Hand-over after the visit to the engineering schools' purchasing group.

They want a desktop soft robot for teaching: a small parallel robot whose arms bend instead of turning in joints, with a camera that watches the moving end. Students compare a computed shape with the real one. The course treats opposed actuation in two directions at right angles. We expect 100 a year.

**Use**
- The moving end carries 50 g, and takes the students' own tools on an M3 screw. It should travel 100 mm up and down and 50 mm to each side of centre.
- Students reach in while it runs, with no cage. Someone will lean on the middle of the head with 100 N, and someone will stall a motor.
- Rooms are 5 to 45 °C.
- It needs a flat work surface, with marks for calibrating the camera, and a place inside for loose parts.

**Limits**
- 420 x 400 mm on the bench, 450 mm high, 4.5 kg.
- Between terms it must go on a shelf with 170 mm of height. Taking it apart with hand tools is fine.

**Must fit**
- The schools' 12 V, 5 A adapter (60 W), with a 5.5 x 2.5 mm barrel plug, centre positive.
- One USB-C lead to a laptop.
- The depth camera that their software supports: 42 x 42 x 23 mm, two M3 holes 20 mm apart in the back, a 1/4-20 socket in one side, USB 3 Micro-B. It sees 87 by 58 degrees, from 70 to 500 mm.

**Money**
- 1,900 euro to build, camera included, and no more than 10,000 euro in tooling for the whole product.

**Our shop**
- We have a lathe, a small mill, sheet folding, a laser cutter, saws and drills, resin printers, and filament printers with 300 x 300 mm beds, set up for rigid plastics only. Outside we can buy moulding, castings, rubber, extrusions, turned parts, springs and assembled circuit boards.

**Design reasoning**

**What the brief asks of the arms**

The payload is only 0.5 N, so the arms mostly work against their own stiffness. The larger loads are the hand on the head and a stalled motor. Opposed actuation in two directions at right angles means two pairs of drives. Three drives would save a motor, but have no opposed pairs.

**Motors above, work surface free**

Motors in the base would send the arms up through the work surface and take the storage room. I put the four drives in a head on posts and hang the effector below.

Each drive could swing a crank. For 100 mm of travel the crank needs a 50 mm arm over 180 degrees, and at both ends of that swing a degree moves the arm's end hardly at all. A drum takes in the same length with every degree that it winds. With a 40 mm seat and a 5 mm strip the working radius is 22.5 mm, so 270 degrees of winding would take in 22.5 x 4.71 = 106 mm of leg.

**The leg sets the motor**

A cord only pulls, and would leave the effector swinging. An elastic strip also pushes a little and holds the effector's attitude. I choose TPU, 10 x 5 mm and 240 mm long. Taking a modulus of 60 MPa, bending it to the drum needs E I / R = 60 x 104 / 22.5 = 280 N mm, or 0.28 N m. An 8 mm strip would need 60 x 427 / 24 = 1,070 N mm, or 1.07 N m. A 3 mm strip has 22% of the stiffness and would sag nearly five times as far.

Our printers don't run soft filament and a mould costs tooling money, so the leg is cut from extruded strip. A 3 mm hole is punched 5 mm from each end, and it goes in either way round.

The servo is a bought 12 V bus unit with metal gears and an absolute encoder: 0.6 N m lasting, 3.0 N m at stall. The lasting torque is twice what the leg needs. Four motors at stall would draw 4 x 2.3 = 9.2 A, and the adapter gives 5 A. Each servo therefore stores a 1 A limit, about 1.2 N m, and the four with their logic draw 4 x 1.04 = 4.16 A.

**Holding a leg at both ends**

At the root the strip hooks on a 3 mm steel pin in the drum. A stall pulls 3.0 / 0.0225 = 133 N. Beside the hole 7 x 5 = 35 mm² remain, so the strip sees 3.8 MPa; TPU breaks at 30 or more. A magnetic cap with a guard leaves the strip 0.6 mm of lift against a pin 4.5 mm proud, so it can't unhook.

Eight M2 screws hold the drum to the horn through brass sleeves. The sleeves fix the clamped length, so the print doesn't creep under the screws. They also drive the drum: 3.0 N m / (8 x 8 mm) = 47 N each, or 3.4 MPa on the print.

At the tip the strip snaps over a small pip in the effector's socket. I estimate 17 to 50 N to pull it out, still to be tested. At the 1.2 N m limit the leg pulls 53 N, less what bends it, so it isn't shown that a caught effector always comes off its legs. It should, as students reach in: if the pips hold too well, they must be made lower.

**Posts that come out**

Telescopic posts would need at least three stages to go under 170 mm. Four plain posts with a cross screw at each end come out instead, and the head then sits on lugs on the base, 150 mm high. The same screws hold it there, in plugs that stay behind in the base.

The posts are 30 x 15 x 2 mm aluminium tube, 351 mm long, sawn and drilled alike at both ends. A solid printed post of that outline would have about a thirteenth of the stiffness in its weaker direction. They stand 42 mm beside the diagonals, so each leg has its own plane free.

**The head under a leaning hand**

Two housings, each with two servos, are joined by a bridge. With 50 N at each end and no help from the bands, the moment at the bridge's screws is 50 x 96 = 4,800 N mm. Over the 35 mm between floor and roof this makes 137 N, or 69 N for each of two M3 screws, and 69 / (3 x 2.5) = 9.2 MPa on the floor's holes. In the bridge's middle the stress is about 1.3 MPa. PETG yields at about 45.

All electrics but the camera stand on the housing floors, and the leads lie in an open channel in the bridge. They can be plugged in and tried before the covers go on, and the covers carry no lead.

Air enters low in the side walls and leaves by a grille over each servo. I estimate that a servo runs 10 K over the room holding a leg and 24 K at rated torque, which is 69 °C in a 45 °C room. Floors, covers, bridge, drums and their caps are therefore PETG. The base and all bands but the rear one are PLA.

**Aiming the camera**

The camera sits at the rear, 150 mm behind the centre and 370 mm up, tilted 35 degrees down. The rear calibration marks lie 71 degrees below its horizon. With the 58 degree side of its view upright it would see only to 64 degrees, and to 74 at the end of its tilt, so I roll it a quarter turn and it sees to 78. It tilts 45 degrees up or down by hand, held by a wave washer. Its cradle and the rear band are PETG, as the camera is warm too.

**A tub larger than the printer**

The base is a storage tub, 363 mm wide, and the work plate is its lid. The plate is laser-cut acrylic, tips up between the posts and stays up. Besides leg and plate there are seventeen kinds of plastic part, which rules out moulding: even at 3,000 euro a mould they would take 51,000 euro. Filament printing needs no tools, but the 300 mm bed splits the tub into two sides and two middles. Each is one design used twice, turned round. Each foot has a toe that runs under the tub's middles and carries its pad on the diagonal. With its toes a side is 292 mm long, which the bed still takes. The band round the head splits into four for the same reason, with hooked laps that are glued.

**Cables and boards**

The right housing holds the 12 V inlet, a motor switch and a board with fuses, a current limiter and the servo bus. The left holds a USB hub that serves camera and board over one USB-C lead. Inlet, switch, servo and USB plugs are of different series, so none fits another's header. A loop in the camera lead gives slack for its tilt.

**Assembly and service**

1. Join the base; wire both floors and the bridge; close the covers; fit the drums.
2. Lay in the work plate, stand the posts and lower the head on them.
3. Screw on the side bands, glue in the end bands and mount the camera.
4. Hook in the legs, push on the caps, and push the tips into the effector.

A leg changes without tools.

**Check against the brief**

- Bench space: met, 377 x 342 mm, or 345 deep with the camera fully down. Height: met, 400 mm.
- Mass: 4.0 kg by estimate; to be weighed.
- Shelf height: met, 150 mm with legs and posts taken out. The posts are longer than the storage bays and are kept apart.
- Travel: to be tested. I estimate 116 mm of lift and 60 mm sideways. The controller limits the four angles together, and the sideways travel closes to nothing at full lift. The schools must be asked whether they need 50 mm at every height; if so, legs and limits must change.
- 50 g and M3 tool: the insert is there; the sag is to be tested.
- 100 N on the middle of the head: to be tested; the bridge and its screws hold by calculation. With pads under the feet alone, ending 57 mm inside the rear band, about 80 N on that band would tip the robot. The toes carry the pads 20 mm further out at front and rear: with 39 N of weight it takes (80 x 57 + 39 x 20) / 37 = 144 N. At the sides the pads lie 20 mm further in for it, 45 mm inside the band, and 39 x 142 / 45 = 123 N tips it there.
- Stalled motor: missed at the full 3.0 N m. The strip's section and the drum's sleeves hold by calculation, but the strip presses on its pin with 133 / (3 x 4.5) = 9.9 MPa, and its tip snaps out of the effector first. If the leg itself is held, pull and bending press the pin on the rim of its hole in the drum with about 34 MPa, too much for warm PETG: the hole needs a metal bush. The leg pulls 20 mm in front of the servo's case, which must be checked against its bearings' rating.
- Hands inside: missed. There is no stop button; the switch cuts all four motors, and only gear friction then holds the legs. A latching stop button must be added in series with that switch, within reach from the front. Its place in the head has to be worked out, within the shelf's 170 mm, with room for contacts that break 5 A at 12 V DC and a way for its leads. The model below doesn't have it, and must before it is released. How hard a leg or the effector presses on a hand is still to be tested.
- 5 to 45 °C: to be tested. PLA softens at about 60 °C, so the drum caps and the bridge, close to the warm servos, are PETG too. 69 °C leaves PETG little margin; if the servos run hotter, their lasting load must come down. At 5 °C TPU is stiffer, and the leg's torque must be measured there against 0.6 N m.
- Adapter: met, 4.16 A for the drives and 0.02 A for the board, of 5 A; the inlet takes its plug. One drive may use its full 3.0 N m only with the other three turned down.
- USB-C lead: met, the camera takes 1.6 W of its 4.5 W. Camera: met, it sees to 78 degrees and the marks need 71. Flat surface, marks and storage: met, an acrylic plate with five marks over three bays 46 mm deep.
- Tooling: not costed, but no part needs a mould; at most the leg's strip needs an extrusion die. Build cost: not costed. Printing, repeated parts, cut strip and the laser-cut plate serve it.

design.py (build123d, millimetres) builds the pieces and their assembly, and ends with product, the parts list, where each made piece names the folder of its shop programs. Its other words: bodies: what moves as one, the first standing still; joins: how the copies of a body hold; joints: a tree, each at 0 in the pose drawn; holds_by: the pair that keeps a setting, or hand, or load; flexible: thin and springy; stops: copies that meet at the end of a range; loops: pins that close a linkage; cables: drawn only; order: each copy with the way it comes from, and how far; show: about six seconds of the product at work; slings: cloth or cord fast to two bodies; yearly: how many are made in a year; spec: the ratings, loads, sizes and flows of such a product; drives: what moves each axis; tools: tool points with their payload. Part 1 of 3:

FILE: design.py
"""Soft parallel robot teaching platform: four servos in a head on four posts wind four TPU legs that carry an effector."""

import functools
import math

from build123d import *


# Along each diagonal r runs outward from the centre, and t along the servo shaft toward the housing.
ROOT2 = math.sqrt(2)
CORNERS = [(1, -1), (1, 1), (-1, 1), (-1, -1)]  # drives M1 to M4
FAR = 500
UP = (Align.CENTER, Align.CENTER, Align.MIN)
DOWN = (Align.CENTER, Align.CENTER, Align.MAX)
PLAY, SLIDE = 0.2, 0.3  # a side, where prints push together and where they slide
LEAD_IN, EDGE_R, BLEND_R = 0.6, 0.8, 1.5
PLUG_TIGHT = 0.04

# Fasteners
M3_CLEAR, M3_COARSE = 3.4, 3.6
INSERT_D, INSERT_L, INSERT_HOLE_L, BOSS_D = 4, 6, 7.5, 8.4  # M3 heat-set inserts
MAGNET_D, MAGNET_H = 8, 5  # hold the drum caps

# Plans: half width, distance of the slanted corners, front, rear, radius at the sides, radius at front and rear
BASE_PLAN = (181.5, 191, 156.5, 156.5, 52, 22)
FOOT_PLAN = (188.5, 201.5, 167, 167, 60, 30)
BAND_PLAN = (186.5, 193.5, 162.5, 179, 55, 20)
HOUSING_PLAN = (182, 188.7, 150, 150, 50.5, 15)

# Base
Z_FOOT, Z_TUB, Z_KNEE, Z_STEP, Z_RIM = 2, 13, 49, 59, 68
TUB_TAPER = 10
TUB_FLOOR, TUB_GRIP = 6, 3
STEP, RIM_T, LEDGE = 3.5, 4.5, 4
SEAM_T, SEAM_X = 15.5, 110  # the seam runs in along the foot's face, then straight across the floor
FOOT_Y, FOOT_R = 47, 140
SHOULDER_Y = 50
RAIL_X, RAIL_T = 55, 4
STAY_Y, STAY_H, STAY_L = 110, 5, 30  # the step in each rail that keeps the work plate tipped up
SILL_X, SILL_Y = 90, 85
SILL_SCREWS = [(100, y) for y in (-72, -16, 16, 72)]
LUG_TOP, LUG_WIDE, LUG_NARROW = 85, 27, 9
TOE_R, TOE_L, TOE_T, TOE_ROOT = 172, 44, -13, SEAM_T + 4  # each foot's toe runs under the middle section beside it, from its root in the foot
PAD_W, PAD_H, PAD_R, PAD_BACK = 20, 3, 181, 3  # each pad lies a little back in a recess that is open to the toe's end
PAD_T = TOE_T + PAD_BACK + PAD_W / 2  # on the diagonal

# Work plate, which is the lid of the storage. Lifted at its finger hole it tips up between the posts, until at 34 degrees its rear edge
# drops behind the rails' steps; it then leans on the front posts, 160 open. Rolled 40 degrees, with the legs wound up, it comes out to the front.
PLATE_T, PLATE_PLAY, PLATE_CORNER = 3, 0.5, 1.5
NOTCH_R, NOTCH_W = 167, 41
NOTCH_X, NOTCH_Y = 136.5, 77  # flanks square to the sides pass the posts at any tilt; the base fills the small corners that they leave
FINGER_D, FINGER_Y = 16, -108
MARK_D, MARK_PITCH = 2.5, 45
MARKS = [(x * MARK_PITCH, y * MARK_PITCH) for x, y in (*CORNERS, (0, 1))]

# Posts
POST_W, POST_D, POST_WALL, POST_L, POST_EDGE = 30, 15, 2, 351, 0.5
POST_R, POST_T, Z_POST = 175.5, 42, 32
POST_HOLE = 43  # from either end, so that a post goes in either way up
POST_PLUG_HEAD, POST_PLUG_L, POST_PLUG_R = 2, 65, POST_R + POST_D / 2 - POST_WALL
Z_LUG_SCREW, Z_POST_SCREW = Z_POST + POST_HOLE, Z_POST + POST_L - POST_HOLE
SOCKET_WALL = 3.5

# Head
Z_UNDER, FLOOR_T, Z_TOP = 351.5, 2.5, 389
WALL, ROOF_T = 2.4, 2.5
Z_FLOOR, Z_CEILING = Z_UNDER + FLOOR_T, Z_TOP - ROOF_T
FACE_T, BROW_INSET = 18, 1.3
BRIDGE_X, BRIDGE_Y = 52, 19
TONGUE_L, TONGUE_FLARE = 10.5, 5  # a dovetail into each housing
DUCT_W, Z_DUCT, LID_W, LID_GAP = 14, 370, 18, 0.5  # open channel along the bridge's top
VENT_W, VENT_PITCH = 3, 6
GRILLE_AT, GRILLE_L, GRILLE_SLOTS = (5, 31), 26, 6  # over each servo: along its case, behind its front; clear of the pads, with 3.5 of roof to the screws' wells
INTAKE_H, INTAKE_Y = 11, [VENT_PITCH * (k + 0.5) for k in range(-5, 5)]  # under the hand grips
NOSE_SCREW = (57.6, 11.7)
POST_SCREW_T = 19.5  # to each side of a post

# Bands
BAND_T, Z_BAND, BAND_H, Z_PEAK = 4.5, 322.5, 35, 400
Z_BAND_TOP = Z_BAND + BAND_H
BAND_SEAM_T, BAND_EDGE = 8.3, 0.4
HOOK_L, HOOK_NECK, HOOK_STOP, GLUE_GAP = 12, 1.6, 3, 0.25
SLOPE = math.tan(math.radians(30))
ARCH_Y, Z_ARCH, RISE_Y = 55, 366, 69
PEAK_Y = RISE_Y - SLOPE * (Z_PEAK - Z_BAND_TOP)
BAND_SCREWS = [(41, 380), (50, 362)]  # y, z
REAR_RISE_X, REAR_PEAK_X, Z_REAR_PEAK = 65, 43, 379.5
REAR_ARCH_X, Z_REAR_ARCH = 53, 358
CABLE_D, CABLE_PINCH = 4, 0.3
CLIP_T, CLIP_L, CLIP_RIB, CLIP_MOUTH, Z_CLIP = -22, 20, 2, 3.4, 340.5
CLIP_R = BAND_PLAN[1] - BAND_T - CABLE_D / 2 - PLAY
COMPACT_DROP = 250  # without the posts the head sits on the lugs, screwed to the lower post plugs, 150 high in all
Z_COMPACT_SCREW = Z_POST_SCREW - COMPACT_DROP
SADDLE_W, SADDLE_H, Z_SADDLE = 22, 18, 328
LUG_RELIEF_W, LUG_RELIEF_D = 8, 1  # in the compact form it passes a lug screw's head with 0.85 to spare

# Bus servo of the XM430 class
SERVO_W, SERVO_L, SERVO_D, SERVO_NOSE = 28.5, 46.5, 34, 11.25
SERVO_CORNER_HOLES = [(x, y) for x in (-8, 32) for y in (-11, 11)]  # case bolts on 40 x 22
SERVO_LOW_HOLES = [(4, 23), (28, 11)]  # along the case, behind its front: 24 x 12, centred in the depth; screwed to the floor
SERVO_TOP_HOLES = [(4, 11), (28, 23)]  # screwed to the cover
SERVO_TAP, SERVO_PLAY, SERVO_WALL = 3, 0.5, 1.5  # depth of the side holes; room at the ribs; the cover's wall in front of the case
STALL_AMPS, LIMIT_AMPS, IDLE_AMPS = 2.3, 1.0, 0.04  # a motor at stall, the limit stored in each servo, and its logic
SERVO_SOCKET = (14, 9)
HORN_D, HORN_H, HORN_PCD, HORN_BOSS_D, HORN_BOSS_H = 20.5, 2, 16, 8, 2
HORN_ROOM, LINTEL_L, LINTEL_W = HORN_D + 2, 60, 10
AXIS_R, Z_AXIS, SERVO_T = 100, Z_FLOOR + SERVO_W / 2, FACE_T + SERVO_WALL + SLIDE
Z_SERVO_TOP = Z_FLOOR + SERVO_W

# Drum and cap
SEAT_D, FLANGE_D, FLANGE_H = 40, 47, 9.2
CHANNEL, GUARD_GAP = 11.2, 0.6  # wrapped on the seat, the widest strip swells to 10.9 and its edges lift 0.3
HUB_D, HUB_NECK = 21.5, 0.8  # it widens once it is clear of the housing
DRUM_L = SERVO_T - HORN_H + CHANNEL / 2
SPIGOT_AF, SPIGOT_H, MAGNET_POST_D = 21, 9, 10.6
HORN_SCREWS, HORN_SCREW_L, SEMS_D, SEMS_T = 8, 6, 5, 0.6
HORN_GRIP, HORN_SLEEVE_D, HORN_SLEEVE_BORE, HORN_SLEEVE_HOLE = 4, 3.5, 2.2, 3.7  # brass sleeves, set in epoxy on a spare horn as the jig, fix the grip: the tips stay 0.6 off the servo's case, 0.25 at the least
CAP_D, CAP_T, CAP_HOLE = 50, 3, 5
ROOT_ANGLE, GUARD_T, GUARD_HALF, GUARD_EDGE = 20, 4, 43, 1.5  # the guard is even about the leg's root, so that all four drives hold their legs alike
SCALLOP_R, SCALLOP_ANGLE = 5, 210  # from the leg's root
PEG_D, PEG_H, PEG_R = 4.2, 3, 17.5
ROOT_PIN_D, ROOT_PIN_L, ROOT_PIN_OUT = 3, 12, 4.5
UNWIND, WIND = 90, 180  # the controller's limits with these legs: further unwound they near one another and the bridge, further wound they meet their own guard
PINCH, SWING, SWING_TAPER = 10, 75, 2 / 3  # its limits on the four angles together: see allowed()

# Legs and effector
LEG_W, LEG_T = 10, 5
LEG_HOLE, LEG_END = 3, 5  # a hole so far from each end, for the drum's pin or the effector's pip
WRAP_R, LEAVE_ANGLE = (SEAT_D + LEG_T) / 2, -44
WRAP_TURN = ROOT_ANGLE - LEAVE_ANGLE
LEG_BOWS = [(210, 29), (90, 15)]  # radius, angle: from the slant round to upright
TIP_R, TIP_L = 15, 13
TIP_PLAY = 0.25  # a side: a strip 0.3 over size still enters a socket that prints 0.2 small
PIP_H = 1.3  # beyond the play it catches 0.8, and 0.5 in the thinnest strip: about 30 N in and out, 17 to 50 over the strip's tolerance
SLANT, KNEE = math.radians(-LEAVE_ANGLE), math.radians(LEG_BOWS[1][1])
BOW_RUN = LEG_BOWS[0][0] * (math.cos(KNEE) - math.cos(SLANT)) + LEG_BOWS[1][0] * (1 - math.cos(KNEE))
LEG_STRAIGHT = (AXIS_R + WRAP_R * math.cos(SLANT) - TIP_R - BOW_RUN) / math.sin(SLANT)
Z_EFFECTOR, EFFECTOR_H, LOBE_LIP = 173, 16.5, 2
Z_TIP = Z_EFFECTOR + EFFECTOR_H - TIP_L
BOW_DROP = LEG_BOWS[0][0] * (math.sin(SLANT) - math.sin(KNEE)) + LEG_BOWS[1][0] * math.sin(KNEE)
LEG_TAIL = Z_AXIS - WRAP_R * math.sin(SLANT) - LEG_STRAIGHT * math.cos(SLANT) - BOW_DROP - Z_TIP
LOBE = [(12.4, 7), (18.4, 6.7), (19.6, 5.3)]  # r, t
VALLEY_R, VALLEY_W, VALLEY_FLOOR, SLIT_W, SLIT_L = 10, 3.8, 4, 0.8, 2

# Depth camera of the D405 class, rolled a quarter turn
CAMERA_W, CAMERA_D, CAMERA_CORNER, CAMERA_BEZEL = 42, 23, 7, 1.5
CAMERA_SEAM, CAMERA_SEAM_W = 7, 0.4  # behind its face
LENS_PITCH, LENS_D, CAMERA_HOLE_PITCH = 18, 9, 20
CAMERA_Y, Z_CAMERA, CAMERA_TILT, TILT_LIMIT = 150.5, 369.5, 35, 45
CRADLE_ARM, CRADLE_BACK, CRADLE_H, CRADLE_NOSE = 2, 4, 28, 8.5
CHEEK_X, CHEEK_R = CAMERA_W / 2 + CRADLE_ARM + SLIDE, 10
STUB_D, STOP_W, STOP_L = 6, 4, 6.5
TRIPOD_D, TRIPOD_PITCH, KNOB_D, KNOB_H, KNOB_L = 6.35, 1.27, 16, 3.5, 12  # 1/4-20 tripod thread of ISO 1222, 5 into the camera
SLEEVE_D, SLEEVE_BORE, SLEEVE_L = 8, 6.5, 7
SHIM_RING_D, SHIM_RING_OUTER, SHIM_RING_T = 8, 14, 0.5  # DIN 988; rings of 0.2 to 1 set the wave washer's height at assembly, and take up wear
WASHER_D, WASHER_BORE, WASHER_T, WASHER_H = 14, 8.2, 0.15, 0.6  # 25 N at this height, free height 1.08
WASHER_SEAT = CRADLE_ARM + BAND_T + SHIM_RING_T + WASHER_H - SLEEVE_L
PLUG_W, PLUG_T, PLUG_L, PLUG_X, PLUG_Y = 14, 7, 17, 2, 4
MICRO_W, MICRO_H, MICRO_L = 12.25, 1.85, 5.4  # USB 3 Micro-B shell

# Power and bus board, in the right housing
BOARD_L, BOARD_W, BOARD_T, BOARD_R, BOARD_X, BOARD_LIFT = 57, 50, 1.6, 2, 144.5, 4
BOARD_HOLES = [(x * 24.5, y * 21) for x, y in CORNERS]
BUS, POWER, SIGNAL = (10, 3.8, 6, 8.1), (7.9, 8.5, 10.9, 16.5), (9.9, 4.5, 6, 8)  # JST EH 3, VH 2 and PH 4: header's length, width, height, and height with its plug
BREAK = (10, 8.5, 10.9, 17.5)  # JST NV 2, for the motor switch: another series and pitch than the inlet's, so that neither lead goes on the other's header
SHROUD, HEADER_FLOOR, PLUG_KEY = 0.6, 1.5, 2
POWER_PITCH, BREAK_PITCH, POWER_HOLE = 3.96, 5, 1.7
BOARD_PORTS = {"J1": (14, 19.5), "J2": (-2, 19.5), "J3": (-14, -14), "J4": (-14, 7), "J5": (-14, 0), "J6": (-14, -7), "J7": (10, -20)}
PORT_KINDS = {"J1": POWER, "J2": BREAK, "J3": BUS, "J4": BUS, "J5": BUS, "J6": BUS, "J7": SIGNAL}
SWITCH_X, SWITCH_HOLE, SWITCH_DEPTH, SWITCH_TAB, SWITCH_BALL, SWITCH_TIP = 100, 20, 14, 8, 16.6, 10
SWITCH_BEZEL, SWITCH_PANEL, SWITCH_TABS = 23, 2, (-3.5, 3.5)
TOWER_D, TOWER_WINDOW = 25, 10
JACK_R, Z_JACK, JACK_D, JACK_FLATS, JACK_L, JACK_TAG = 149.5, 371, 12, 11, 14, 4.5  # 5.5 x 2.5 barrel
JACK_PANEL, JACK_NUT_H = 2, 4.3
PANEL_W, PANEL_H, PANEL_RIB = 26, 26, 10

# USB hub and host socket, in the left housing
STRAP_SCREWS = [(-81.5, -24.5), (-91, 24)]
CLAMP_SCREWS = [(-159, -21), (-162, -3.5)]
HUB_L, HUB_W, HUB_H, HUB_SHIFT, HUB_PORTS, HUB_UPSTREAM = 46, 34, 10, 10, (11, -11), 9
USB_W, USB_H, USB_L = 8.25, 2.4, 6.65  # USB-C shell
GRIP_W, GRIP_H, GRIP_L, RELIEF_L = 12, 6.4, 22, 9
ANGLED_T, ANGLED_RISE = 8, 10
HOST_NOSE_W, HOST_W, HOST_H, HOST_L, HOST_NECK_W, HOST_NECK_L = 13, 20, 7, 15.8, 6.6, 12
CLAMP_L = 11
STRAP_W, STRAP_T, KERB_T, KERB_H = 8, 3, 2.4, 1.6
ENTRY_R = 155  # where the camera lead enters


def rt(r, t, sx=1, sy=-1):
    return sx * (r + t) / ROOT2, sy * (r - t) / ROOT2


def polar(radius, angle):
    return radius * math.cos(math.radians(angle)), radius * math.sin(math.radians(angle))


def middle(pair):
    return tuple((a + b) / 2 for a, b in zip(*pair))


def facing_out(r, t, z, sx=1, sy=-1):
    """On a slanted corner: z points outward along the diagonal, y up."""
    return Plane((*rt(r, t, sx, sy), z), (-sy, sx, 0), (sx, sy, 0))


def facing_drum(r, t, z, sx=1, sy=-1):
    """On a housing's face: z points along the servo shaft toward the drum, x outward."""
    return Plane((*rt(r, t, sx, sy), z), (sx, sy, 0), (-sx, sy, 0))


def upright(r, t, z, sx=1, sy=-1):
    """z points up, x outward along the diagonal."""
    return Plane((*rt(r, t, sx, sy), z), (sx, sy, 0), (0, 0, 1))


def outline(plan, inset=0, z=0):
    """The eight-sided plan that base, housings and bands share."""
    x, r, front, rear, side_r, end_r = (v - inset for v in plan)
    reach = r * ROOT2
    half = [(reach - front, -front), (x, x - reach), (x, reach - x), (reach - rear, rear)]
    with BuildSketch(Plane.XY.offset(z)) as sketch:
        Polygon(*half, *[(-a, b) for a, b in half[::-1]], align=None)
        fillet([v for v in sketch.vertices() if abs(v.X) > x - 1], side_r)
        fillet([v for v in sketch.vertices() if v.Y > rear - 0.1 or v.Y < 0.1 - front], end_r)
    return sketch.sketch


def ring(plan, outer, inner, z):
    return outline(plan, outer, z) - outline(plan, inner, z)


def wedge(x, t, z=0):
    """All on the right that lies beyond x and between the two planes at t."""
    with BuildSketch(Plane.XY.offset(z)) as sketch:
        Polygon((x, t * ROOT2 - x), (FAR, t * ROOT2 - FAR), (FAR, FAR - t * ROOT2), (x, x - t * ROOT2), align=None)
    return sketch.sketch


def trapezium(plane, low, high, z0, z1):
    """Half widths low at z0 and high at z1."""
    with BuildSketch(plane) as sketch:
        Polygon((-low, z0), (low, z0), (high, z1), (-high, z1), align=None)
    return sketch.sketch


def plate_plan(grow=0, z=0):
    x, y, reach = NOTCH_X + grow, NOTCH_Y + grow, (NOTCH_R + grow) * ROOT2
    notch = [(x, FAR), (x, reach - x), (reach - y, y), (FAR, y)]
    with BuildSketch(Plane.XY.offset(z)) as sketch:
        add(outline(BASE_PLAN, STEP + RIM_T + PLATE_PLAY - grow))
        for sx, sy in CORNERS:
            Polygon(*[(sx * a, sy * b) for a, b in notch][::-sx * sy], align=None, mode=Mode.SUBTRACT)
    return sketch.sketch


def plate_room():
    """The recess for the work plate, with the gap round each post."""
    with BuildSketch(Plane.XY.offset(Z_RIM - PLATE_T)) as sketch:
        with Locations(*[upright(POST_R, POST_T, 0, *c) for c in CORNERS]):
            Rectangle(2 * (POST_R - NOTCH_R + PLATE_PLAY), NOTCH_W)
        add(outline(BASE_PLAN, STEP + RIM_T), mode=Mode.INTERSECT)
        add(plate_plan(PLATE_PLAY))
        tips = [rt(NOTCH_X * ROOT2 - POST_T + NOTCH_W / 2, POST_T - NOTCH_W / 2), rt(NOTCH_Y * ROOT2 + POST_T + NOTCH_W / 2, POST_T + NOTCH_W / 2)]
        fillet([v for v in sketch.vertices() if any(math.dist((abs(v.X), -abs(v.Y)), tip) < 2 for tip in tips)], EDGE_R)
    return sketch.sketch


def socket(thick, wide, depth):
    """Room from its mouth at z = 0 downward, with a lead-in on all sides but the outer one, +x."""
    with BuildPart() as room:
        Box(thick, wide, depth, align=DOWN)
        with BuildSketch(Plane.XY.offset(-LEAD_IN)):
            Rectangle(thick, wide)
        with BuildSketch():
            with Locations((-LEAD_IN / 2, 0)):
                Rectangle(thick + LEAD_IN, wide + 2 * LEAD_IN)
        loft()
    return room.part


def post_socket(depth):
    """The post bears on the outer side, where its screw draws it."""
    return Pos(-SLIDE, 0, 0) * socket(POST_D + 2 * SLIDE, POST_W + 2 * SLIDE, depth)


# ---------------------------------------------------------------- base

@functools.cache
def tub():
    """The whole tub: tapered wall, stepped rim, and the ledge for the work plate."""
    with BuildPart() as part:
        loft([outline(BASE_PLAN, TUB_TAPER, Z_TUB), outline(BASE_PLAN, 0, Z_KNEE)], ruled=True)
        extrude(outline(BASE_PLAN, 0, Z_KNEE), Z_STEP - Z_KNEE)
        fillet(part.edges().group_by(Axis.Z)[-1], EDGE_R)
        extrude(outline(BASE_PLAN, STEP, Z_STEP), Z_RIM - Z_STEP)
        fillet(part.edges().group_by(Axis.Z)[-1], EDGE_R)
        loft([outline(BASE_PLAN, TUB_TAPER + TUB_FLOOR, Z_TUB + TUB_FLOOR), outline(BASE_PLAN, STEP + RIM_T + LEDGE, Z_RIM - PLATE_T)], ruled=True, mode=Mode.SUBTRACT)
        extrude(plate_room(), PLATE_T, mode=Mode.SUBTRACT)
    return part.part


def foot():
    """A flared foot."""
    with BuildPart() as part:
        loft([outline(FOOT_PLAN, 0, Z_FOOT), outline(BASE_PLAN, 0, Z_KNEE)], ruled=True)
        with BuildSketch():
            Polygon(rt(FOOT_R, SEAM_T), (FOOT_R * ROOT2 - FOOT_Y, -FOOT_Y), (FAR, -FOOT_Y), rt(FAR, SEAM_T), align=None)
        extrude(amount=Z_RIM, mode=Mode.INTERSECT)
        flanks = part.faces().filter_by(lambda f: abs(f.normal_at().Z) < 1e-6)
        fillet([e for e in flanks.edges() if 0.5 < abs(e.tangent_at(0.5).Z) < 0.999], BLEND_R)
        extrude(outline(BASE_PLAN, TUB_TAPER + 1, Z_TUB + 1), Z_RIM, mode=Mode.SUBTRACT)
    return part.part


def post_block():
    """Inside the tub: it takes the post, and stands flush with the work plate beside it."""
    with BuildPart() as part:
        with BuildSketch(Plane.XY.offset(Z_TUB + 1)):
            with Locations(upright(POST_R - SOCKET_WALL / 2 + 1, POST_T, 0)):
                Rectangle(POST_D + SOCKET_WALL + 2, 2 * (POST_T - SEAM_T))
            add(outline(BASE_PLAN, STEP + RIM_T - 1), mode=Mode.INTERSECT)
        extrude(amount=Z_RIM - Z_TUB - 1)
        extrude(plate_room(), PLATE_T, mode=Mode.SUBTRACT)
    return part.part


def lug():
    with BuildPart() as part:
        extrude(ring(BASE_PLAN, STEP, STEP + RIM_T, Z_STEP), LUG_TOP - Z_STEP)
        with BuildSketch(facing_out(FOOT_R, POST_T, 0)):
            half = [(LUG_WIDE / 2, Z_STEP), (LUG_WIDE / 2, Z_RIM), (LUG_NARROW / 2, LUG_TOP)]
            Polygon(*half, *[(-t, z) for t, z in half[::-1]], align=None)
        extrude(amount=FOOT_R, mode=Mode.INTERSECT)
        chamfer(part.edges().group_by(Axis.Z)[-1], LEAD_IN)
    return part.part


def shoulder():
    """Between the feet the rim stands flush with the wall."""
    with BuildPart() as part:
        with Locations((BASE_PLAN[0], 0, Z_KNEE)):
            Box(STEP + RIM_T / 2, 2 * SHOULDER_Y, Z_RIM - Z_KNEE, align=(Align.MAX, Align.CENTER, Align.MIN))
        fillet(part.edges().group_by(Axis.Z)[-1].sort_by(Axis.X)[-1], EDGE_R)
    return part.part


def make_base_side():
    with BuildPart() as part:
        add(tub())
        extrude(wedge(SEAM_X, SEAM_T), Z_RIM, mode=Mode.INTERSECT)
        for feature in (foot(), post_block(), lug()):
            add([feature, feature.mirror(Plane.XZ)])
        add(shoulder())
        with BuildSketch(Plane.XY.offset(Z_FOOT)):  # sill under the two middle sections
            half = [(SILL_X, -SILL_Y), (SEAM_X, -SILL_Y), rt(FOOT_R + 2, SEAM_T + 4), (FOOT_R * ROOT2 - FOOT_Y + 1, -FOOT_Y - 2), (SEAM_X + 8, -FOOT_Y / 2)]
            Polygon(*half, *[(x, -y) for x, y in half[::-1]], align=None)
        extrude(amount=Z_TUB - Z_FOOT)
        for sy in (-1, 1):
            with Locations(upright(POST_R, POST_T, Z_RIM - PLATE_T, 1, sy)):
                add(post_socket(Z_RIM - PLATE_T - Z_POST + POST_PLUG_HEAD), mode=Mode.SUBTRACT)
                with Locations((-SLIDE, 0, 0)):
                    Box(POST_D + 2 * SLIDE, POST_W + 2 * SLIDE, LUG_TOP, align=UP, mode=Mode.SUBTRACT)
            with Locations(facing_out(BASE_PLAN[1], POST_T, Z_LUG_SCREW, 1, sy)):
                Cylinder(M3_COARSE / 2, POST_D, align=DOWN, mode=Mode.SUBTRACT)
            with BuildSketch(upright(TOE_R, (TOE_T + TOE_ROOT) / 2, Z_FOOT, 1, sy)):  # toe, which carries the pad
                RectangleRounded(TOE_L, TOE_ROOT - TOE_T, BLEND_R)
            extrude(amount=Z_TUB - Z_FOOT)
            with Locations(upright(PAD_R, PAD_T - PAD_BACK / 2, PAD_H, 1, sy)):
                Box(PAD_W + 2 * PLAY, PAD_W + PAD_BACK + 2 * PLAY, PAD_H, align=DOWN, mode=Mode.SUBTRACT)
        with Locations(*[(x, y, Z_TUB) for x, y in SILL_SCREWS]):
            Cylinder(INSERT_D / 2, INSERT_HOLE_L, align=DOWN, mode=Mode.SUBTRACT)
    return part.part


def make_base_middle():
    """The front half of the storage; turned round, the rear half."""
    with BuildPart() as part:
        add(tub())
        with BuildSketch(Plane.YZ.offset(RAIL_X)) as rail:  # rails part the storage into three bays that open to the front, and carry the work plate
            top, wall_y = Z_RIM - PLATE_T, BASE_PLAN[2] - TUB_TAPER - TUB_FLOOR / 2
            Polygon((0, Z_TUB), (0, top), (STAY_L - STAY_Y, top), (-STAY_Y, top - STAY_H), (-STAY_Y, top), (-wall_y - TUB_FLOOR, top), (-wall_y, Z_TUB), align=None)
        extrude(amount=RAIL_T / 2, both=True)
        extrude(rail.sketch.moved(Pos(-2 * RAIL_X, 0, 0)), RAIL_T / 2, both=True)
        with Locations((0, -PLAY / 2, 0)):
            Box(FAR, FAR, Z_RIM, align=(Align.CENTER, Align.MAX, Align.MIN), mode=Mode.INTERSECT)
        side = wedge(SEAM_X - PLAY, SEAM_T - PLAY)
        extrude(side, Z_RIM, mode=Mode.SUBTRACT)
        extrude(side.rotate(Axis.Z, 180), Z_RIM, mode=Mode.SUBTRACT)
        with Locations(*[(sx * x, y, Z_TUB + TUB_FLOOR) for x, y in SILL_SCREWS if y < 0 for sx in (-1, 1)]):
            CounterBoreHole(M3_CLEAR / 2, 6.5 / 2, TUB_FLOOR - TUB_GRIP, TUB_FLOOR)
    return part.part


def make_work_plate():
    with BuildPart() as part:
        with BuildSketch() as plan:
            add(plate_plan())
            fillet([v for v in plan.vertices() if math.isclose(abs(v.X), NOTCH_X) or math.isclose(abs(v.Y), NOTCH_Y)], PLATE_CORNER)
            with Locations((0, FINGER_Y)):
                Circle(FINGER_D / 2, mode=Mode.SUBTRACT)
            with Locations(*MARKS):  # the camera is calibrated on these
                Circle(MARK_D / 2, mode=Mode.SUBTRACT)
        extrude(amount=PLATE_T)
    return part.part


def make_post():
    with BuildPart() as part:
        with BuildSketch():
            RectangleRounded(POST_D, POST_W, POST_EDGE)
            Rectangle(POST_D - 2 * POST_WALL, POST_W - 2 * POST_WALL, mode=Mode.SUBTRACT)
        extrude(amount=POST_L)
        with BuildSketch(Plane.YZ):
            with Locations((0, POST_HOLE), (0, POST_L - POST_HOLE)):
                Circle(M3_COARSE / 2)
        extrude(amount=POST_D, mode=Mode.SUBTRACT)
    return part.part


def make_post_plug():
    """From the tube's end at z = 0."""
    # The upper four are glued into the posts. The lower four stay in the base when the posts come out: their lug screws then draw them
    # against the lugs, and their second inserts take the head's post screws, so that the compact form carries as one
    face = POST_D / 2 - POST_WALL
    with BuildPart() as part:
        with Locations((SLIDE, 0, 0)):
            Box(POST_D - 2 * (POST_WALL + SLIDE), POST_W - 2 * (POST_WALL + SLIDE), POST_PLUG_L, align=UP)
        chamfer(part.edges().filter_by(lambda e: e.center().Z > 1), 1)
        with Locations((face, 0, 0)):
            Box(POST_D - POST_WALL - SLIDE, POST_W - 2 * SLIDE, POST_PLUG_HEAD, align=(Align.MAX, Align.CENTER, Align.MAX))
        chamfer(part.edges().group_by(Axis.Z)[0], 1)
        with Locations(*[Location((face, 0, z - Z_POST), (0, 90, 0)) for z in (Z_LUG_SCREW, Z_COMPACT_SCREW)]):
            Cylinder(INSERT_D / 2, POST_D, align=DOWN, mode=Mode.SUBTRACT)
    return part.part


# ---------------------------------------------------------------- head: built as the right housing, the left one is turned round

NOSE_SCREWS = [(NOSE_SCREW[0], sy * NOSE_SCREW[1]) for sy in (-1, 1)]  # into the bridge's tongue, from below and from above
COVER_SCREWS = NOSE_SCREWS + [rt(POST_R, POST_T + s * POST_SCREW_T, 1, sy) for sy in (-1, 1) for s in (-1, 1)]
HOST_Y = middle(CLAMP_SCREWS)[1]


def housing_plan(z, wall=0):
    return outline(HOUSING_PLAN, wall, z) & wedge(BRIDGE_X, FACE_T + wall, z)


@functools.cache
def housing_floor():
    """Floors and bridge carry all the electrics and are wired from above; the covers carry no lead, and go on last."""
    with BuildPart() as part:
        extrude(outline(HOUSING_PLAN, SLIDE, Z_UNDER) & wedge(BRIDGE_X, FACE_T, Z_UNDER), FLOOR_T)
        for sy in (-1, 1):
            with BuildSketch(facing_drum(AXIS_R, FACE_T, Z_AXIS, 1, sy)):  # tongue that shuts the horn's slot and locates the cover
                with Locations((0, sy * SERVO_W / 4)):
                    Rectangle(HORN_ROOM - 2 * PLAY, SERVO_W / 2)
                Circle(HORN_ROOM / 2 + 1, mode=Mode.SUBTRACT)
                with Locations((0, sy * 1)):
                    Rectangle(HORN_ROOM, SERVO_W / 2, mode=Mode.SUBTRACT)
            extrude(amount=-SERVO_WALL)
            with Locations(upright(AXIS_R - SERVO_NOSE + SERVO_L / 2, SERVO_T + SERVO_D / 2 - 4, Z_FLOOR, 1, sy)):  # ribs guide the servo; its screws locate it
                with GridLocations(SERVO_L + 2 * SERVO_PLAY + 2, 0, 2, 1):
                    Box(2, 14, 4, align=UP)
            with Locations(*[upright(AXIS_R + a, SERVO_T + b, Z_UNDER, 1, sy).location * Rot(180, 0, 0) for a, b in SERVO_LOW_HOLES]):
                CounterSinkHole(2.8 / 2, 5.6 / 2, FLOOR_T, 90)
            with Locations(*[upright(AXIS_R + a, SERVO_T + b, Z_UNDER, 1, sy) for a, b in SERVO_TOP_HOLES]):
                Cylinder(2.4, 0.6, align=UP, mode=Mode.SUBTRACT)  # marks under the servo's other two holes
            with Locations(upright(POST_R, POST_T, Z_UNDER, 1, sy).location * Rot(180, 0, 0)):
                add(post_socket(FLOOR_T), mode=Mode.SUBTRACT)
                with Locations((POST_D, 0, 0)):
                    add(post_socket(FLOOR_T), mode=Mode.SUBTRACT)
        with Locations(*[(x, y, Z_UNDER) for x, y in COVER_SCREWS]):
            Cylinder(M3_COARSE / 2, FLOOR_T, align=UP, mode=Mode.SUBTRACT)
    return part.part


def make_right_floor():
    with BuildPart() as part:
        add(housing_floor())
        with Locations(*[(BOARD_X + x, y, Z_UNDER) for x, y in BOARD_HOLES]):
            Cylinder(3.5, FLOOR_T + BOARD_LIFT, align=UP)  # board posts
            Cylinder(M3_CLEAR / 2, FLOOR_T + BOARD_LIFT, align=UP, mode=Mode.SUBTRACT)
        with Locations((SWITCH_X, 0, Z_FLOOR)):  # tower for the motor switch, whose wings and leads come out at the windows
            Cylinder(TOWER_D / 2, Z_TOP - Z_FLOOR, align=UP)
            Cylinder(SWITCH_HOLE / 2 + 0.05, Z_TOP - Z_FLOOR, align=UP, mode=Mode.SUBTRACT)
            Box(TOWER_D, TOWER_WINDOW, Z_TOP - SWITCH_PANEL - Z_FLOOR, align=UP, mode=Mode.SUBTRACT)
        with BuildSketch(upright(JACK_R, FACE_T, Z_FLOOR, 1, 1)):  # ribbed panel for the 12 V inlet
            Rectangle(PANEL_W, WALL + PANEL_RIB, align=(Align.CENTER, Align.MAX))
            with Locations((0, -WALL)):
                Rectangle(PANEL_W - 2 * WALL, PANEL_RIB, align=(Align.CENTER, Align.MAX), mode=Mode.SUBTRACT)
        extrude(amount=PANEL_H)
        with BuildSketch(facing_drum(JACK_R, FACE_T, Z_JACK, 1, 1)):
            Circle(JACK_D / 2 + PLAY)
            Rectangle(FAR, JACK_FLATS + 2 * PLAY, mode=Mode.INTERSECT)
        extrude(amount=-WALL, mode=Mode.SUBTRACT)
    return part.part


def make_left_floor():
    with BuildPart() as part:
        add(housing_floor())
        with Locations(*[(-x, -y, Z_UNDER) for x, y in STRAP_SCREWS + CLAMP_SCREWS]):
            Cylinder(M3_CLEAR / 2, FLOOR_T, align=UP, mode=Mode.SUBTRACT)
        with Locations(TURNED * HUB):  # kerbs at both ends of the hub
            with GridLocations(HUB_L + 2 * PLAY + KERB_T, 0, 2, 1):
                Box(KERB_T, HUB_W - 8, KERB_H, align=UP)
    return part.part


def brow():
    """Above the band the cover stands out nearly flush with it."""
    with BuildPart() as part:
        z = Z_BAND_TOP + PLAY
        with BuildSketch(Plane.XY.offset(z)) as plan:
            add(outline(BAND_PLAN, BROW_INSET) & wedge(BRIDGE_X, FACE_T))
            fillet([v for v in plan.vertices() if math.isclose(v.X - abs(v.Y), FACE_T * ROOT2) and v.X > BRIDGE_X + 1], 2 * EDGE_R)
        extrude(amount=Z_TOP - z)
        chamfer(part.edges().group_by(Axis.Z)[-1], LEAD_IN)
        seat = trapezium(Plane.YZ.offset(HOUSING_PLAN[0]), RISE_Y + 2 * PLAY, PEAK_Y + 2 * PLAY, Z_BAND_TOP, Z_PEAK)
        extrude(seat, BAND_T, mode=Mode.SUBTRACT)
    return part.part


@functools.cache
def housing_cover():
    with BuildPart() as part:
        extrude(housing_plan(Z_FLOOR), Z_BAND_TOP + PLAY - Z_FLOOR)
        add(brow())
        extrude(housing_plan(Z_FLOOR, WALL), Z_CEILING - Z_FLOOR, mode=Mode.SUBTRACT)
        with Locations((BRIDGE_X, 0, Z_FLOOR)):  # blunts the walls' ends beside the bridge's tongue
            Box(2 * WALL, 2 * (BRIDGE_X - (FACE_T + WALL) * ROOT2 + 2 * LEAD_IN), Z_CEILING - Z_FLOOR, align=UP, mode=Mode.SUBTRACT)
        with Locations((PLAY, 0, Z_CEILING)):  # shuts its half of the bridge's channel
            Box(BRIDGE_X + LEAD_IN, LID_W, ROOF_T, align=(Align.MIN, Align.CENTER, Align.MIN))
        with BuildSketch(Plane.XY.offset(Z_FLOOR)):  # post sockets and screw bosses
            for sy in (-1, 1):
                with Locations(upright(POST_R + POST_D / 2, POST_T, 0, 1, sy)):
                    Rectangle(2 * (POST_D + SOCKET_WALL), 2 * POST_SCREW_T + BOSS_D)
                with Locations((HOUSING_PLAN[0], sy * (BAND_SCREWS[0][0] + BAND_SCREWS[1][0]) / 2)):
                    RectangleRounded(2 * (INSERT_HOLE_L + 2), BAND_SCREWS[1][0] - BAND_SCREWS[0][0] + BOSS_D, 2)
            add(housing_plan(0, 1), mode=Mode.INTERSECT)
        extrude(amount=Z_CEILING - Z_FLOOR)
        for sy in (-1, 1):
            with Locations(upright(POST_R, POST_T, Z_FLOOR, 1, sy).location * Rot(180, 0, 0)):
                room = post_socket(Z_POST + POST_L + POST_PLUG_HEAD - Z_FLOOR)
                add([room, room.mirror(Plane.YZ.offset(-SLIDE))], mode=Mode.SUBTRACT)
            with BuildSketch(facing_drum(AXIS_R, FACE_T, Z_AXIS, 1, sy)):  # the cover comes down over the horn
                Circle(HORN_ROOM / 2)
                with Locations((0, sy * SERVO_W / 4)):
                    Rectangle(HORN_ROOM, SERVO_W / 2)
            extrude(amount=-WALL, mode=Mode.SUBTRACT)
            with Locations(upright(AXIS_R - SERVO_NOSE + SERVO_L / 2, FACE_T + SERVO_WALL + WALL / 2, Z_FLOOR, 1, sy)):  # the servo stands a little into the wall
                Box(SERVO_L + 2 * SERVO_WALL, WALL, SERVO_W, align=UP, mode=Mode.SUBTRACT)
            with Locations(upright(AXIS_R, FACE_T + WALL + LINTEL_W / 2, Z_SERVO_TOP, 1, sy)):  # carries the wall's load across the horn's slot
                Box(LINTEL_L, LINTEL_W, Z_CEILING - Z_SERVO_TOP, align=UP)
            with Locations(*[upright(AXIS_R + a, SERVO_T + b, Z_SERVO_TOP, 1, sy) for a, b in SERVO_TOP_HOLES]):  # pads on the servo
                Cylinder(11 / 2, Z_CEILING - Z_SERVO_TOP, align=UP)
                with Locations((0, 0, FLOOR_T)):
                    CounterSinkHole(2.8 / 2, 5.6 / 2, FLOOR_T, 90)
                    Cylinder(6 / 2, Z_TOP - Z_SERVO_TOP, align=UP, mode=Mode.SUBTRACT)
            with Locations(*[Plane.YZ.offset(HOUSING_PLAN[0]).location * Pos(sy * y, z) for y, z in BAND_SCREWS]):
                Cylinder(INSERT_D / 2, INSERT_HOLE_L, align=DOWN, mode=Mode.SUBTRACT)
            with BuildSketch(upright(AXIS_R + GRILLE_AT[0], SERVO_T + GRILLE_AT[1], Z_CEILING, 1, sy)):  # grille over the servo
                with GridLocations(VENT_PITCH, 0, GRILLE_SLOTS, 1):
                    SlotOverall(GRILLE_L, VENT_W, rotation=90)
            extrude(amount=ROOF_T, mode=Mode.SUBTRACT)
        with Locations(*[(x, y, Z_FLOOR) for x, y in COVER_SCREWS[2:]]):
            Cylinder(INSERT_D / 2, INSERT_HOLE_L, align=UP, mode=Mode.SUBTRACT)
        with Locations(*[(x, y, Z_CEILING) for x, y in NOSE_SCREWS]):
            Cylinder(M3_COARSE / 2, ROOF_T, align=UP, mode=Mode.SUBTRACT)
    return part.part


def intakes(places):
    """Slots low in the side wall, where the air comes in that leaves by the grilles."""
    with BuildSketch(Plane.YZ.offset(HOUSING_PLAN[0])) as sketch:
        with Locations(*[(y, Z_FLOOR) for y in places]):
            SlotOverall(2 * INTAKE_H, VENT_W, rotation=90)
    return sketch.sketch


def make_right_cover():
    with BuildPart() as part:
        add(housing_cover())
        extrude(intakes(INTAKE_Y), -WALL, mode=Mode.SUBTRACT)
        with Locations((SWITCH_X, 0, Z_CEILING)):  # passes over the motor switch
            Cylinder(TOWER_D / 2 + SLIDE, ROOF_T, align=UP, mode=Mode.SUBTRACT)
            Cone(TOWER_D / 2 + SLIDE + LEAD_IN, TOWER_D / 2 + SLIDE, LEAD_IN, align=UP, mode=Mode.SUBTRACT)
        with Locations(upright(JACK_R, FACE_T + WALL / 2, Z_FLOOR, 1, 1)):  # comes down round the inlet's panel
            Box(PANEL_W + 2 * SLIDE, WALL, PANEL_H + SLIDE, align=UP, mode=Mode.SUBTRACT)
        with BuildSketch(facing_drum(0, FACE_T + WALL, 0, 1, 1)):  # runs the lintel on to the post's socket, to carry the wall's load across the panel
            start, step, end, low = AXIS_R + LINTEL_L / 2, AXIS_R - SERVO_NOSE + SERVO_L + 1, POST_R - POST_D / 2 - 1, Z_FLOOR + PANEL_H + SLIDE
            Polygon(*[(r, -z) for r, z in ((start, Z_CEILING), (end, Z_CEILING), (end, low), (step, low), (step, Z_SERVO_TOP), (start, Z_SERVO_TOP))], align=None)
        extrude(amount=-LINTEL_W)
    return part.part


def make_left_cover():
    with BuildPart() as part:
        add(housing_cover())
        extrude(intakes([y for y in INTAKE_Y if abs(y + HOST_Y) > HOST_W / 2]), -WALL, mode=Mode.SUBTRACT)
        with Locations((HOUSING_PLAN[0], -HOST_Y, Z_FLOOR)):  # host socket
            Box(2 * WALL + 1, HOST_NOSE_W + 2 * SLIDE, HOST_H + SLIDE, align=UP, mode=Mode.SUBTRACT)
        with BuildSketch(facing_drum(ENTRY_R, FACE_T, Z_FLOOR)):  # notch that grips the camera lead
            SlotOverall(2 * (CABLE_D - CABLE_PINCH), CABLE_D + PLAY, rotation=90)
        extrude(amount=-WALL, mode=Mode.SUBTRACT)
    return part.part


def bridge_plan(end_x):
    """Its flanks flare into the housings' faces."""
    end_y, waist_x = end_x - FACE_T * ROOT2, BRIDGE_Y + FACE_T * ROOT2
    half = [(waist_x, -BRIDGE_Y), (end_x, -end_y), (end_x, end_y), (waist_x, BRIDGE_Y)]
    with BuildSketch(Plane.XY.offset(Z_UNDER)) as plan:
        Polygon(*half, *[(-x, -y) for x, y in half], align=None)
        fillet([v for v in plan.vertices() if abs(v.X) < end_x - 1], 5)
    return plan.sketch


def bridge_flanks():
    """Longer than the bridge, with the blend along its lower edges."""
    with BuildPart() as part:
        extrude(bridge_plan(BRIDGE_X + TONGUE_L), Z_TOP - Z_UNDER)
        fillet([e for e in part.edges().group_by(Axis.Z)[0] if abs(e.center().Y) > 1], BLEND_R)
    return part.part


def make_bridge():
    with BuildPart() as part:
        extrude(bridge_plan(BRIDGE_X), Z_TOP - Z_UNDER)
        fillet([e for e in part.edges().filter_by(Axis.Z) if abs(e.center().X) > BRIDGE_X - 0.1], 0.7)
        chamfer(part.edges().group_by(Axis.Z)[-1], LEAD_IN)
        add(bridge_flanks(), mode=Mode.INTERSECT)
        with BuildSketch(Plane.XY.offset(Z_FLOOR)):  # each tongue is screwed between a housing's floor and its cover
            root_y = BRIDGE_X - (FACE_T + WALL + PLAY) * ROOT2
            flank = [(BRIDGE_X, root_y), (BRIDGE_X + TONGUE_FLARE, root_y + TONGUE_FLARE), (BRIDGE_X + TONGUE_L, root_y + TONGUE_FLARE)]
            Polygon(*[(x, -y) for x, y in flank], *flank[::-1], align=None)
            mirror(about=Plane.YZ)
        extrude(amount=Z_CEILING - Z_FLOOR)
        chamfer([e for e in part.edges() if math.isclose(e.center().Z, Z_CEILING) and abs(e.center().X) > BRIDGE_X + 1], LEAD_IN)
        with Locations((0, 0, Z_DUCT)):  # the leads are laid in from above
            Box(FAR, DUCT_W, Z_TOP - Z_DUCT, align=UP, mode=Mode.SUBTRACT)
        with Locations((0, 0, Z_TOP)):  # room for the covers' strips, which lie clear, so that the covers seat on the tongues alone
            Box(2 * BRIDGE_X, LID_W + 2 * SLIDE, ROOF_T + LID_GAP, align=DOWN, mode=Mode.SUBTRACT)
        with Locations(*[(sx * x, y, Z_FLOOR) for x, y in NOSE_SCREWS for sx in (-1, 1)]):  # an insert at each end
            Cylinder(INSERT_D / 2, Z_CEILING - Z_FLOOR, align=UP, mode=Mode.SUBTRACT)
    return part.part


# ---------------------------------------------------------------- bands

def side_share(grow=0, z=0, hooked=True):
    """The right band's share of the ring. It ends in a hooked lap at each seam, which slides together upright."""
    outer, inner = BAND_PLAN[1], BAND_PLAN[1] - BAND_T
    t0, t1, t2 = BAND_SEAM_T - grow, BAND_SEAM_T - HOOK_L / 2 + grow, BAND_SEAM_T - HOOK_L - grow
    neck, hook = inner + HOOK_NECK + grow - GLUE_GAP / 2, outer - HOOK_NECK + grow - GLUE_GAP / 2
    lap = [(inner - 5, t2), *([(hook, t2), (hook, t1), (neck, t1)] if hooked else [(neck, t2)]), (neck, t0), (outer + 5, t0)]
    with BuildSketch(Plane.XY.offset(z)) as sketch:
        Polygon(*[rt(r, t) for r, t in lap], (FAR, -FAR / 2), (FAR, FAR / 2), *[rt(r, t, 1, 1) for r, t in lap[::-1]], align=None)
    return sketch.sketch

def lap_room():
    """What a side band takes from an end band. The hook's groove has a lead-in below, and a blind top that seats on the hook."""
    with BuildPart() as room:
        loft([side_share(GLUE_GAP + LEAD_IN / 2, Z_BAND), side_share(GLUE_GAP, Z_BAND + 2 * LEAD_IN)], ruled=True)
        extrude(side_share(GLUE_GAP, Z_BAND), BAND_H - HOOK_STOP)
        extrude(side_share(GLUE_GAP, Z_BAND, hooked=False), BAND_H)
    return room.part


def hoop(height):
    """All the bands in one, with their lower edges broken."""
    with BuildPart() as part:
        extrude(ring(BAND_PLAN, 0, BAND_T, Z_BAND), height)
        chamfer(part.edges().group_by(Axis.Z)[0], BAND_EDGE)
    return part.part


def end_band(sy):
    """The strip between the two side bands, at the front or the rear."""
    with BuildPart() as part:
        add(hoop(BAND_H))
        with Locations((0, sy * FAR / 2, 0)):
            Box(FAR, FAR, FAR, align=UP, mode=Mode.INTERSECT)
        add([lap_room(), lap_room().rotate(Axis.Z, 180)], mode=Mode.SUBTRACT)
    return part.part


def make_front_band():
    with BuildPart() as part:
        add(end_band(-1))
    return part.part


def saddle(sy):
    # Fills the gap between band and post under the cross screw; in the compact form its notch sits on the base's lug
    plane = facing_out(POST_R + POST_D / 2, POST_T, 0, 1, sy)
    depth = BAND_PLAN[1] - BAND_T / 2 - POST_R - POST_D / 2
    with BuildPart() as part:
        extrude(trapezium(plane, SADDLE_W / 2, SADDLE_W / 2, Z_SADDLE, Z_SADDLE + SADDLE_H), depth)
        extrude(trapezium(plane, LUG_WIDE / 2 + SLIDE, LUG_NARROW / 2 + SLIDE, Z_RIM + COMPACT_DROP, LUG_TOP + COMPACT_DROP), depth, mode=Mode.SUBTRACT)
    return part.part


def make_side_band():
    side = Plane.YZ.offset(BAND_PLAN[0] - BAND_T - 1)
    with BuildPart() as part:
        for hooked, height in ((True, BAND_H - HOOK_STOP), (False, Z_PEAK - Z_BAND)):
            extrude(side_share(0, Z_BAND, hooked), height)
        add(hoop(Z_PEAK - Z_BAND), mode=Mode.INTERSECT)
        with BuildSketch(Plane.YZ):
            half = [(FAR, Z_BAND), (FAR, Z_BAND_TOP), (RISE_Y, Z_BAND_TOP), (PEAK_Y, Z_PEAK)]
            Polygon(*half, *[(-y, z) for y, z in half[::-1]], align=None)
        extrude(amount=FAR, mode=Mode.INTERSECT)
        extrude(trapezium(side, ARCH_Y, ARCH_Y - SLOPE * (Z_ARCH - Z_BAND), Z_BAND, Z_ARCH), 2 * BAND_T, mode=Mode.SUBTRACT)  # hand grip
        for sy in (-1, 1):
            add(saddle(sy))
            with BuildSketch(facing_out(BAND_PLAN[1] - BAND_T, POST_T, Z_LUG_SCREW + COMPACT_DROP, 1, sy)):  # relief for the lug screw's head, open below
                Circle(LUG_RELIEF_W / 2)
                Rectangle(LUG_RELIEF_W, LUG_RELIEF_W, align=(Align.CENTER, Align.MAX))
            extrude(amount=LUG_RELIEF_D, mode=Mode.SUBTRACT)
            with Locations(*[side.location * Pos(sy * y, z) for y, z in BAND_SCREWS], facing_out(POST_R + POST_D / 2, POST_T, Z_POST_SCREW, 1, sy)):
                Cylinder(M3_COARSE / 2, 3 * BAND_T, align=UP, mode=Mode.SUBTRACT)
    return part.part


def make_rear_band():
    inner_y = BAND_PLAN[3] - BAND_T
    back = Plane.XZ.offset(-inner_y)
    with BuildPart() as part:
        add(end_band(1))
        extrude(trapezium(back, REAR_RISE_X, REAR_PEAK_X, Z_BAND_TOP, Z_REAR_PEAK), -BAND_T)
        extrude(trapezium(back, REAR_ARCH_X, REAR_ARCH_X - (Z_REAR_ARCH - Z_BAND), Z_BAND, Z_REAR_ARCH), -BAND_T, mode=Mode.SUBTRACT)
        for sx in (-1, 1):  # camera cheeks
            with BuildSketch(Plane.YZ.offset(sx * CHEEK_X)):
                with Locations((CAMERA_Y, Z_CAMERA)):
                    Circle(CHEEK_R)
                    Rectangle(inner_y - CAMERA_Y, 2 * CHEEK_R, align=(Align.MIN, Align.CENTER))
            extrude(amount=sx * BAND_T)
        with BuildSketch(Plane.YZ.offset(CHEEK_X)):  # pivot stub, with the tongue that ends the tilt
            with Locations((CAMERA_Y, Z_CAMERA)):
                Circle(STUB_D / 2)
            with Locations((CAMERA_Y + STOP_L / 2, Z_CAMERA)):
                SlotCenterToCenter(STOP_L, STOP_W)
        extrude(amount=-CRADLE_ARM)
        with Locations(Location((-CHEEK_X, CAMERA_Y, Z_CAMERA), (0, -90, 0))):
            Cylinder(SLEEVE_D / 2 + PLAY, BAND_T, align=UP, mode=Mode.SUBTRACT)
            with Locations((0, 0, BAND_T)):
                Cylinder(WASHER_D / 2 + SLIDE, WASHER_SEAT, align=DOWN, mode=Mode.SUBTRACT)
        with Locations(facing_out(BAND_PLAN[1] - BAND_T, CLIP_T - CLIP_L / 2, Z_CLIP, -1, 1)):  # cable clip: the jacket gives as it passes the lips
            Box(CLIP_L, CABLE_D + PLAY + 2 * CLIP_RIB, CABLE_D + 0.5, align=DOWN)
            Box(CLIP_L, CLIP_MOUTH, CABLE_D + 0.5, align=DOWN, mode=Mode.SUBTRACT)
            with Locations((0, 0, -CABLE_D / 2 - PLAY)):
                Cylinder((CABLE_D + PLAY) / 2, CLIP_L, rotation=(0, 90, 0), mode=Mode.SUBTRACT)
    return part.part


# ---------------------------------------------------------------- drives: z along the shaft, from the servo outward

ROOT_PIN = Location((SEAT_D / 2 + ROOT_PIN_OUT - ROOT_PIN_L, 0, DRUM_L - CHANNEL / 2), (0, 90, 0))


def make_drum():
    """From the horn at z = 0. The leg hooks on a pin on x, and may leave it either way round; the scallop keys the cap."""
    flange_top, magnet_top = DRUM_L - CHANNEL, DRUM_L - SPIGOT_H - PLAY
    flare = flange_top - FLANGE_H - HUB_NECK
    with BuildPart() as part:
        Cylinder(HUB_D / 2, HUB_NECK, align=UP)
        with Locations((0, 0, HUB_NECK)):
            Cone(HUB_D / 2, HUB_D / 2 + flare, flare, align=UP)
        with Locations((0, 0, flange_top)):
            Cylinder(FLANGE_D / 2, FLANGE_H, align=DOWN)
        with BuildSketch(Plane.XY.offset(flange_top)) as seat:
            Circle(SEAT_D / 2)
            with Locations(polar(SEAT_D / 2, SCALLOP_ANGLE)):
                Circle(SCALLOP_R, mode=Mode.SUBTRACT)
            fillet([v for v in seat.vertices() if v.X < 0 and math.isclose(math.hypot(v.X, v.Y), SEAT_D / 2)], BLEND_R)
        extrude(amount=CHANNEL)
        with Locations(ROOT_PIN):
            Cylinder(ROOT_PIN_D / 2 + 0.1, ROOT_PIN_L, align=UP, mode=Mode.SUBTRACT)
        with BuildSketch(Plane.XY.offset(HORN_GRIP)):  # takes the cap's spigot, and under it the screws
            RegularPolygon(SPIGOT_AF / 2 + PLAY, 8, major_radius=False, rotation=22.5)
        extrude(amount=DRUM_L, mode=Mode.SUBTRACT)
        chamfer(part.edges().group_by(Axis.Z)[-1], 0.4)
        Cylinder(MAGNET_POST_D / 2, magnet_top, align=UP)
        with Locations((0, 0, magnet_top)):
            Cylinder(MAGNET_D / 2 + 0.1, MAGNET_H, align=DOWN, mode=Mode.SUBTRACT)
        Cylinder(MAGNET_D / 2 - 1, magnet_top, align=UP, mode=Mode.SUBTRACT)  # the magnet sits on a ledge
        with PolarLocations(HORN_PCD / 2, HORN_SCREWS):  # M2 on the horn's circle of 16: the screws clamp the sleeves, which drive the print as dowels, with 3.4 MPa at stall
            Cylinder(HORN_SLEEVE_HOLE / 2, HORN_GRIP, align=UP, mode=Mode.SUBTRACT)
        Cylinder(HORN_BOSS_D / 2 + 0.1, HORN_BOSS_H + 0.5, align=UP, mode=Mode.SUBTRACT)  # pilot on the horn's boss
        Cone(HORN_BOSS_D / 2 + 0.1 + LEAD_IN, HORN_BOSS_D / 2 + 0.1, LEAD_IN, align=UP, mode=Mode.SUBTRACT)
        with Locations(*[Rot(0, 0, a) * Pos(FLANGE_D / 2, 0, flange_top - FLANGE_H / 2) for a in (0, SCALLOP_ANGLE, WRAP_TURN, -WRAP_TURN)]):
            Cone(0.4, 1.6, 1.6, rotation=(0, 90, 0), mode=Mode.SUBTRACT)  # marks at pin and scallop, and where the leg leaves at zero
    return part.part


def make_drum_cap():
    """From its inner face at z = 0. The guard, on x, lies over the leg and keeps it on its pin."""
    inner_r = SEAT_D / 2 + LEG_T + GUARD_GAP
    with BuildPart() as part:
        with BuildSketch():
            Circle(inner_r + GUARD_T)
            Polygon((0, 0), *[polar(CAP_D, k * GUARD_HALF) for k in (-1, 0, 1)], align=None, mode=Mode.INTERSECT)
            Circle(CAP_D / 2)
        extrude(amount=CAP_T)
        chamfer(part.faces().sort_by(Axis.Z)[-1].edges().filter_by(GeomType.CIRCLE), LEAD_IN)
        with BuildSketch() as guard:
            Circle(inner_r + GUARD_T)
            Circle(inner_r, mode=Mode.SUBTRACT)
            Polygon((0, 0), *[polar(CAP_D, k * GUARD_HALF) for k in (-1, 0, 1)], align=None, mode=Mode.INTERSECT)
            fillet([v for v in guard.vertices() if abs(v.Y) > 1], GUARD_EDGE)  # the leg bends over these edges
        extrude(amount=-CHANNEL - FLANGE_H / 2)
        chamfer(part.edges().group_by(Axis.Z)[0], LEAD_IN)
        with BuildSketch():
            RegularPolygon(SPIGOT_AF / 2, 8, major_radius=False, rotation=22.5)
        extrude(amount=-SPIGOT_H)
        with Locations(polar(PEG_R, SCALLOP_ANGLE)):  # goes only into the scallop, so the cap seats only with its guard over the pin
            Cylinder(PEG_D / 2, PEG_H, align=DOWN)
        chamfer([e for e in part.edges() if any(math.isclose(e.center().Z, -h) for h in (SPIGOT_H, PEG_H)) and e.center().X < SPIGOT_AF / 2 + 1], LEAD_IN)
        with Locations((0, 0, -SPIGOT_H)):
            Cylinder(MAGNET_D / 2 + 0.1, MAGNET_H - PLAY, align=UP, mode=Mode.SUBTRACT)
        Cylinder(CAP_HOLE / 2, CAP_D, mode=Mode.SUBTRACT)
    return part.part


def make_leg():
    """About its drum's axis: x outward, y up. Free, it is a straight strip, alike at both ends; wrap and bows are its spring as it is fitted."""
    root = Vector(polar(WRAP_R, ROOT_ANGLE))
    with BuildPart() as part:
        with BuildSketch():
            with BuildLine():
                last = Line(root + Vector(polar(LEG_END, ROOT_ANGLE + 90)), root)
                last = JernArc(last @ 1, last % 1, WRAP_R, -WRAP_TURN)
                last = Line(last @ 1, last @ 1 + (last % 1) * LEG_STRAIGHT)
                for radius, angle in LEG_BOWS:
                    last = JernArc(last @ 1, last % 1, radius, angle)
                Line(last @ 1, last @ 1 + (last % 1) * LEG_TAIL)
            trace(line_width=LEG_T)
        extrude(amount=LEG_W / 2, both=True)
        with Locations(Location(root, (0, 0, ROOT_ANGLE)), (TIP_R - AXIS_R, Z_TIP + LEG_END - Z_AXIS, 0)):  # for the drum's pin and the socket's pip
            Cylinder(LEG_HOLE / 2, 2 * LEG_T, rotation=(0, 90, 0), mode=Mode.SUBTRACT)
    return part.part


def make_effector():
    """The lobes lie on x and y."""
    with BuildPart() as part:
        with BuildSketch():
            lobe = [(r, -t) for r, t in LOBE] + LOBE[::-1]
            Polygon(*[Vector(p).rotate(Axis.Z, a) for a in (0, 90, 180, 270) for p in lobe], align=None)
        extrude(amount=EFFECTOR_H)
        with BuildSketch(Plane.XY.offset(VALLEY_FLOOR)):  # grooves between the sockets
            with PolarLocations(VALLEY_R, 4, start_angle=45):
                Polygon((0, 0), (VALLEY_W, -VALLEY_W), (VALLEY_W, VALLEY_W), align=None)
                Rectangle(2 * SLIT_L, SLIT_W)
        extrude(amount=EFFECTOR_H, mode=Mode.SUBTRACT)
        for a in (0, 90, 180, 270):
            outer = Plane.YZ.rotated((0, 0, a)).offset(LOBE[-1][0])
            extrude(trapezium(outer, LOBE[-1][1], LOBE[-1][1] - 1.5, EFFECTOR_H, EFFECTOR_H + LOBE_LIP), TIP_R + LEG_T / 2 + TIP_PLAY + PLAY - LOBE[-1][0])
        with Locations((0, 0, EFFECTOR_H)):
            with PolarLocations(TIP_R, 4):
                add(socket(LEG_T + 2 * TIP_PLAY, LEG_W + 2 * TIP_PLAY, TIP_L), mode=Mode.SUBTRACT)
        with Locations((0, 0, EFFECTOR_H - TIP_L + LEG_END)):  # a pip with flanks of 45 degrees seats in each tip's hole; the soft strip gives as it passes
            with PolarLocations(TIP_R - LEG_T / 2 - TIP_PLAY + PIP_H / 2, 4):
                Cone(LEG_HOLE / 2 + TIP_PLAY, LEG_HOLE / 2 + TIP_PLAY - PIP_H, PIP_H, rotation=(0, 90, 0))
        Cylinder(INSERT_D / 2, EFFECTOR_H, align=UP, mode=Mode.SUBTRACT)  # an M3 insert below for a tool or a load, a marker's stem above
    return part.part
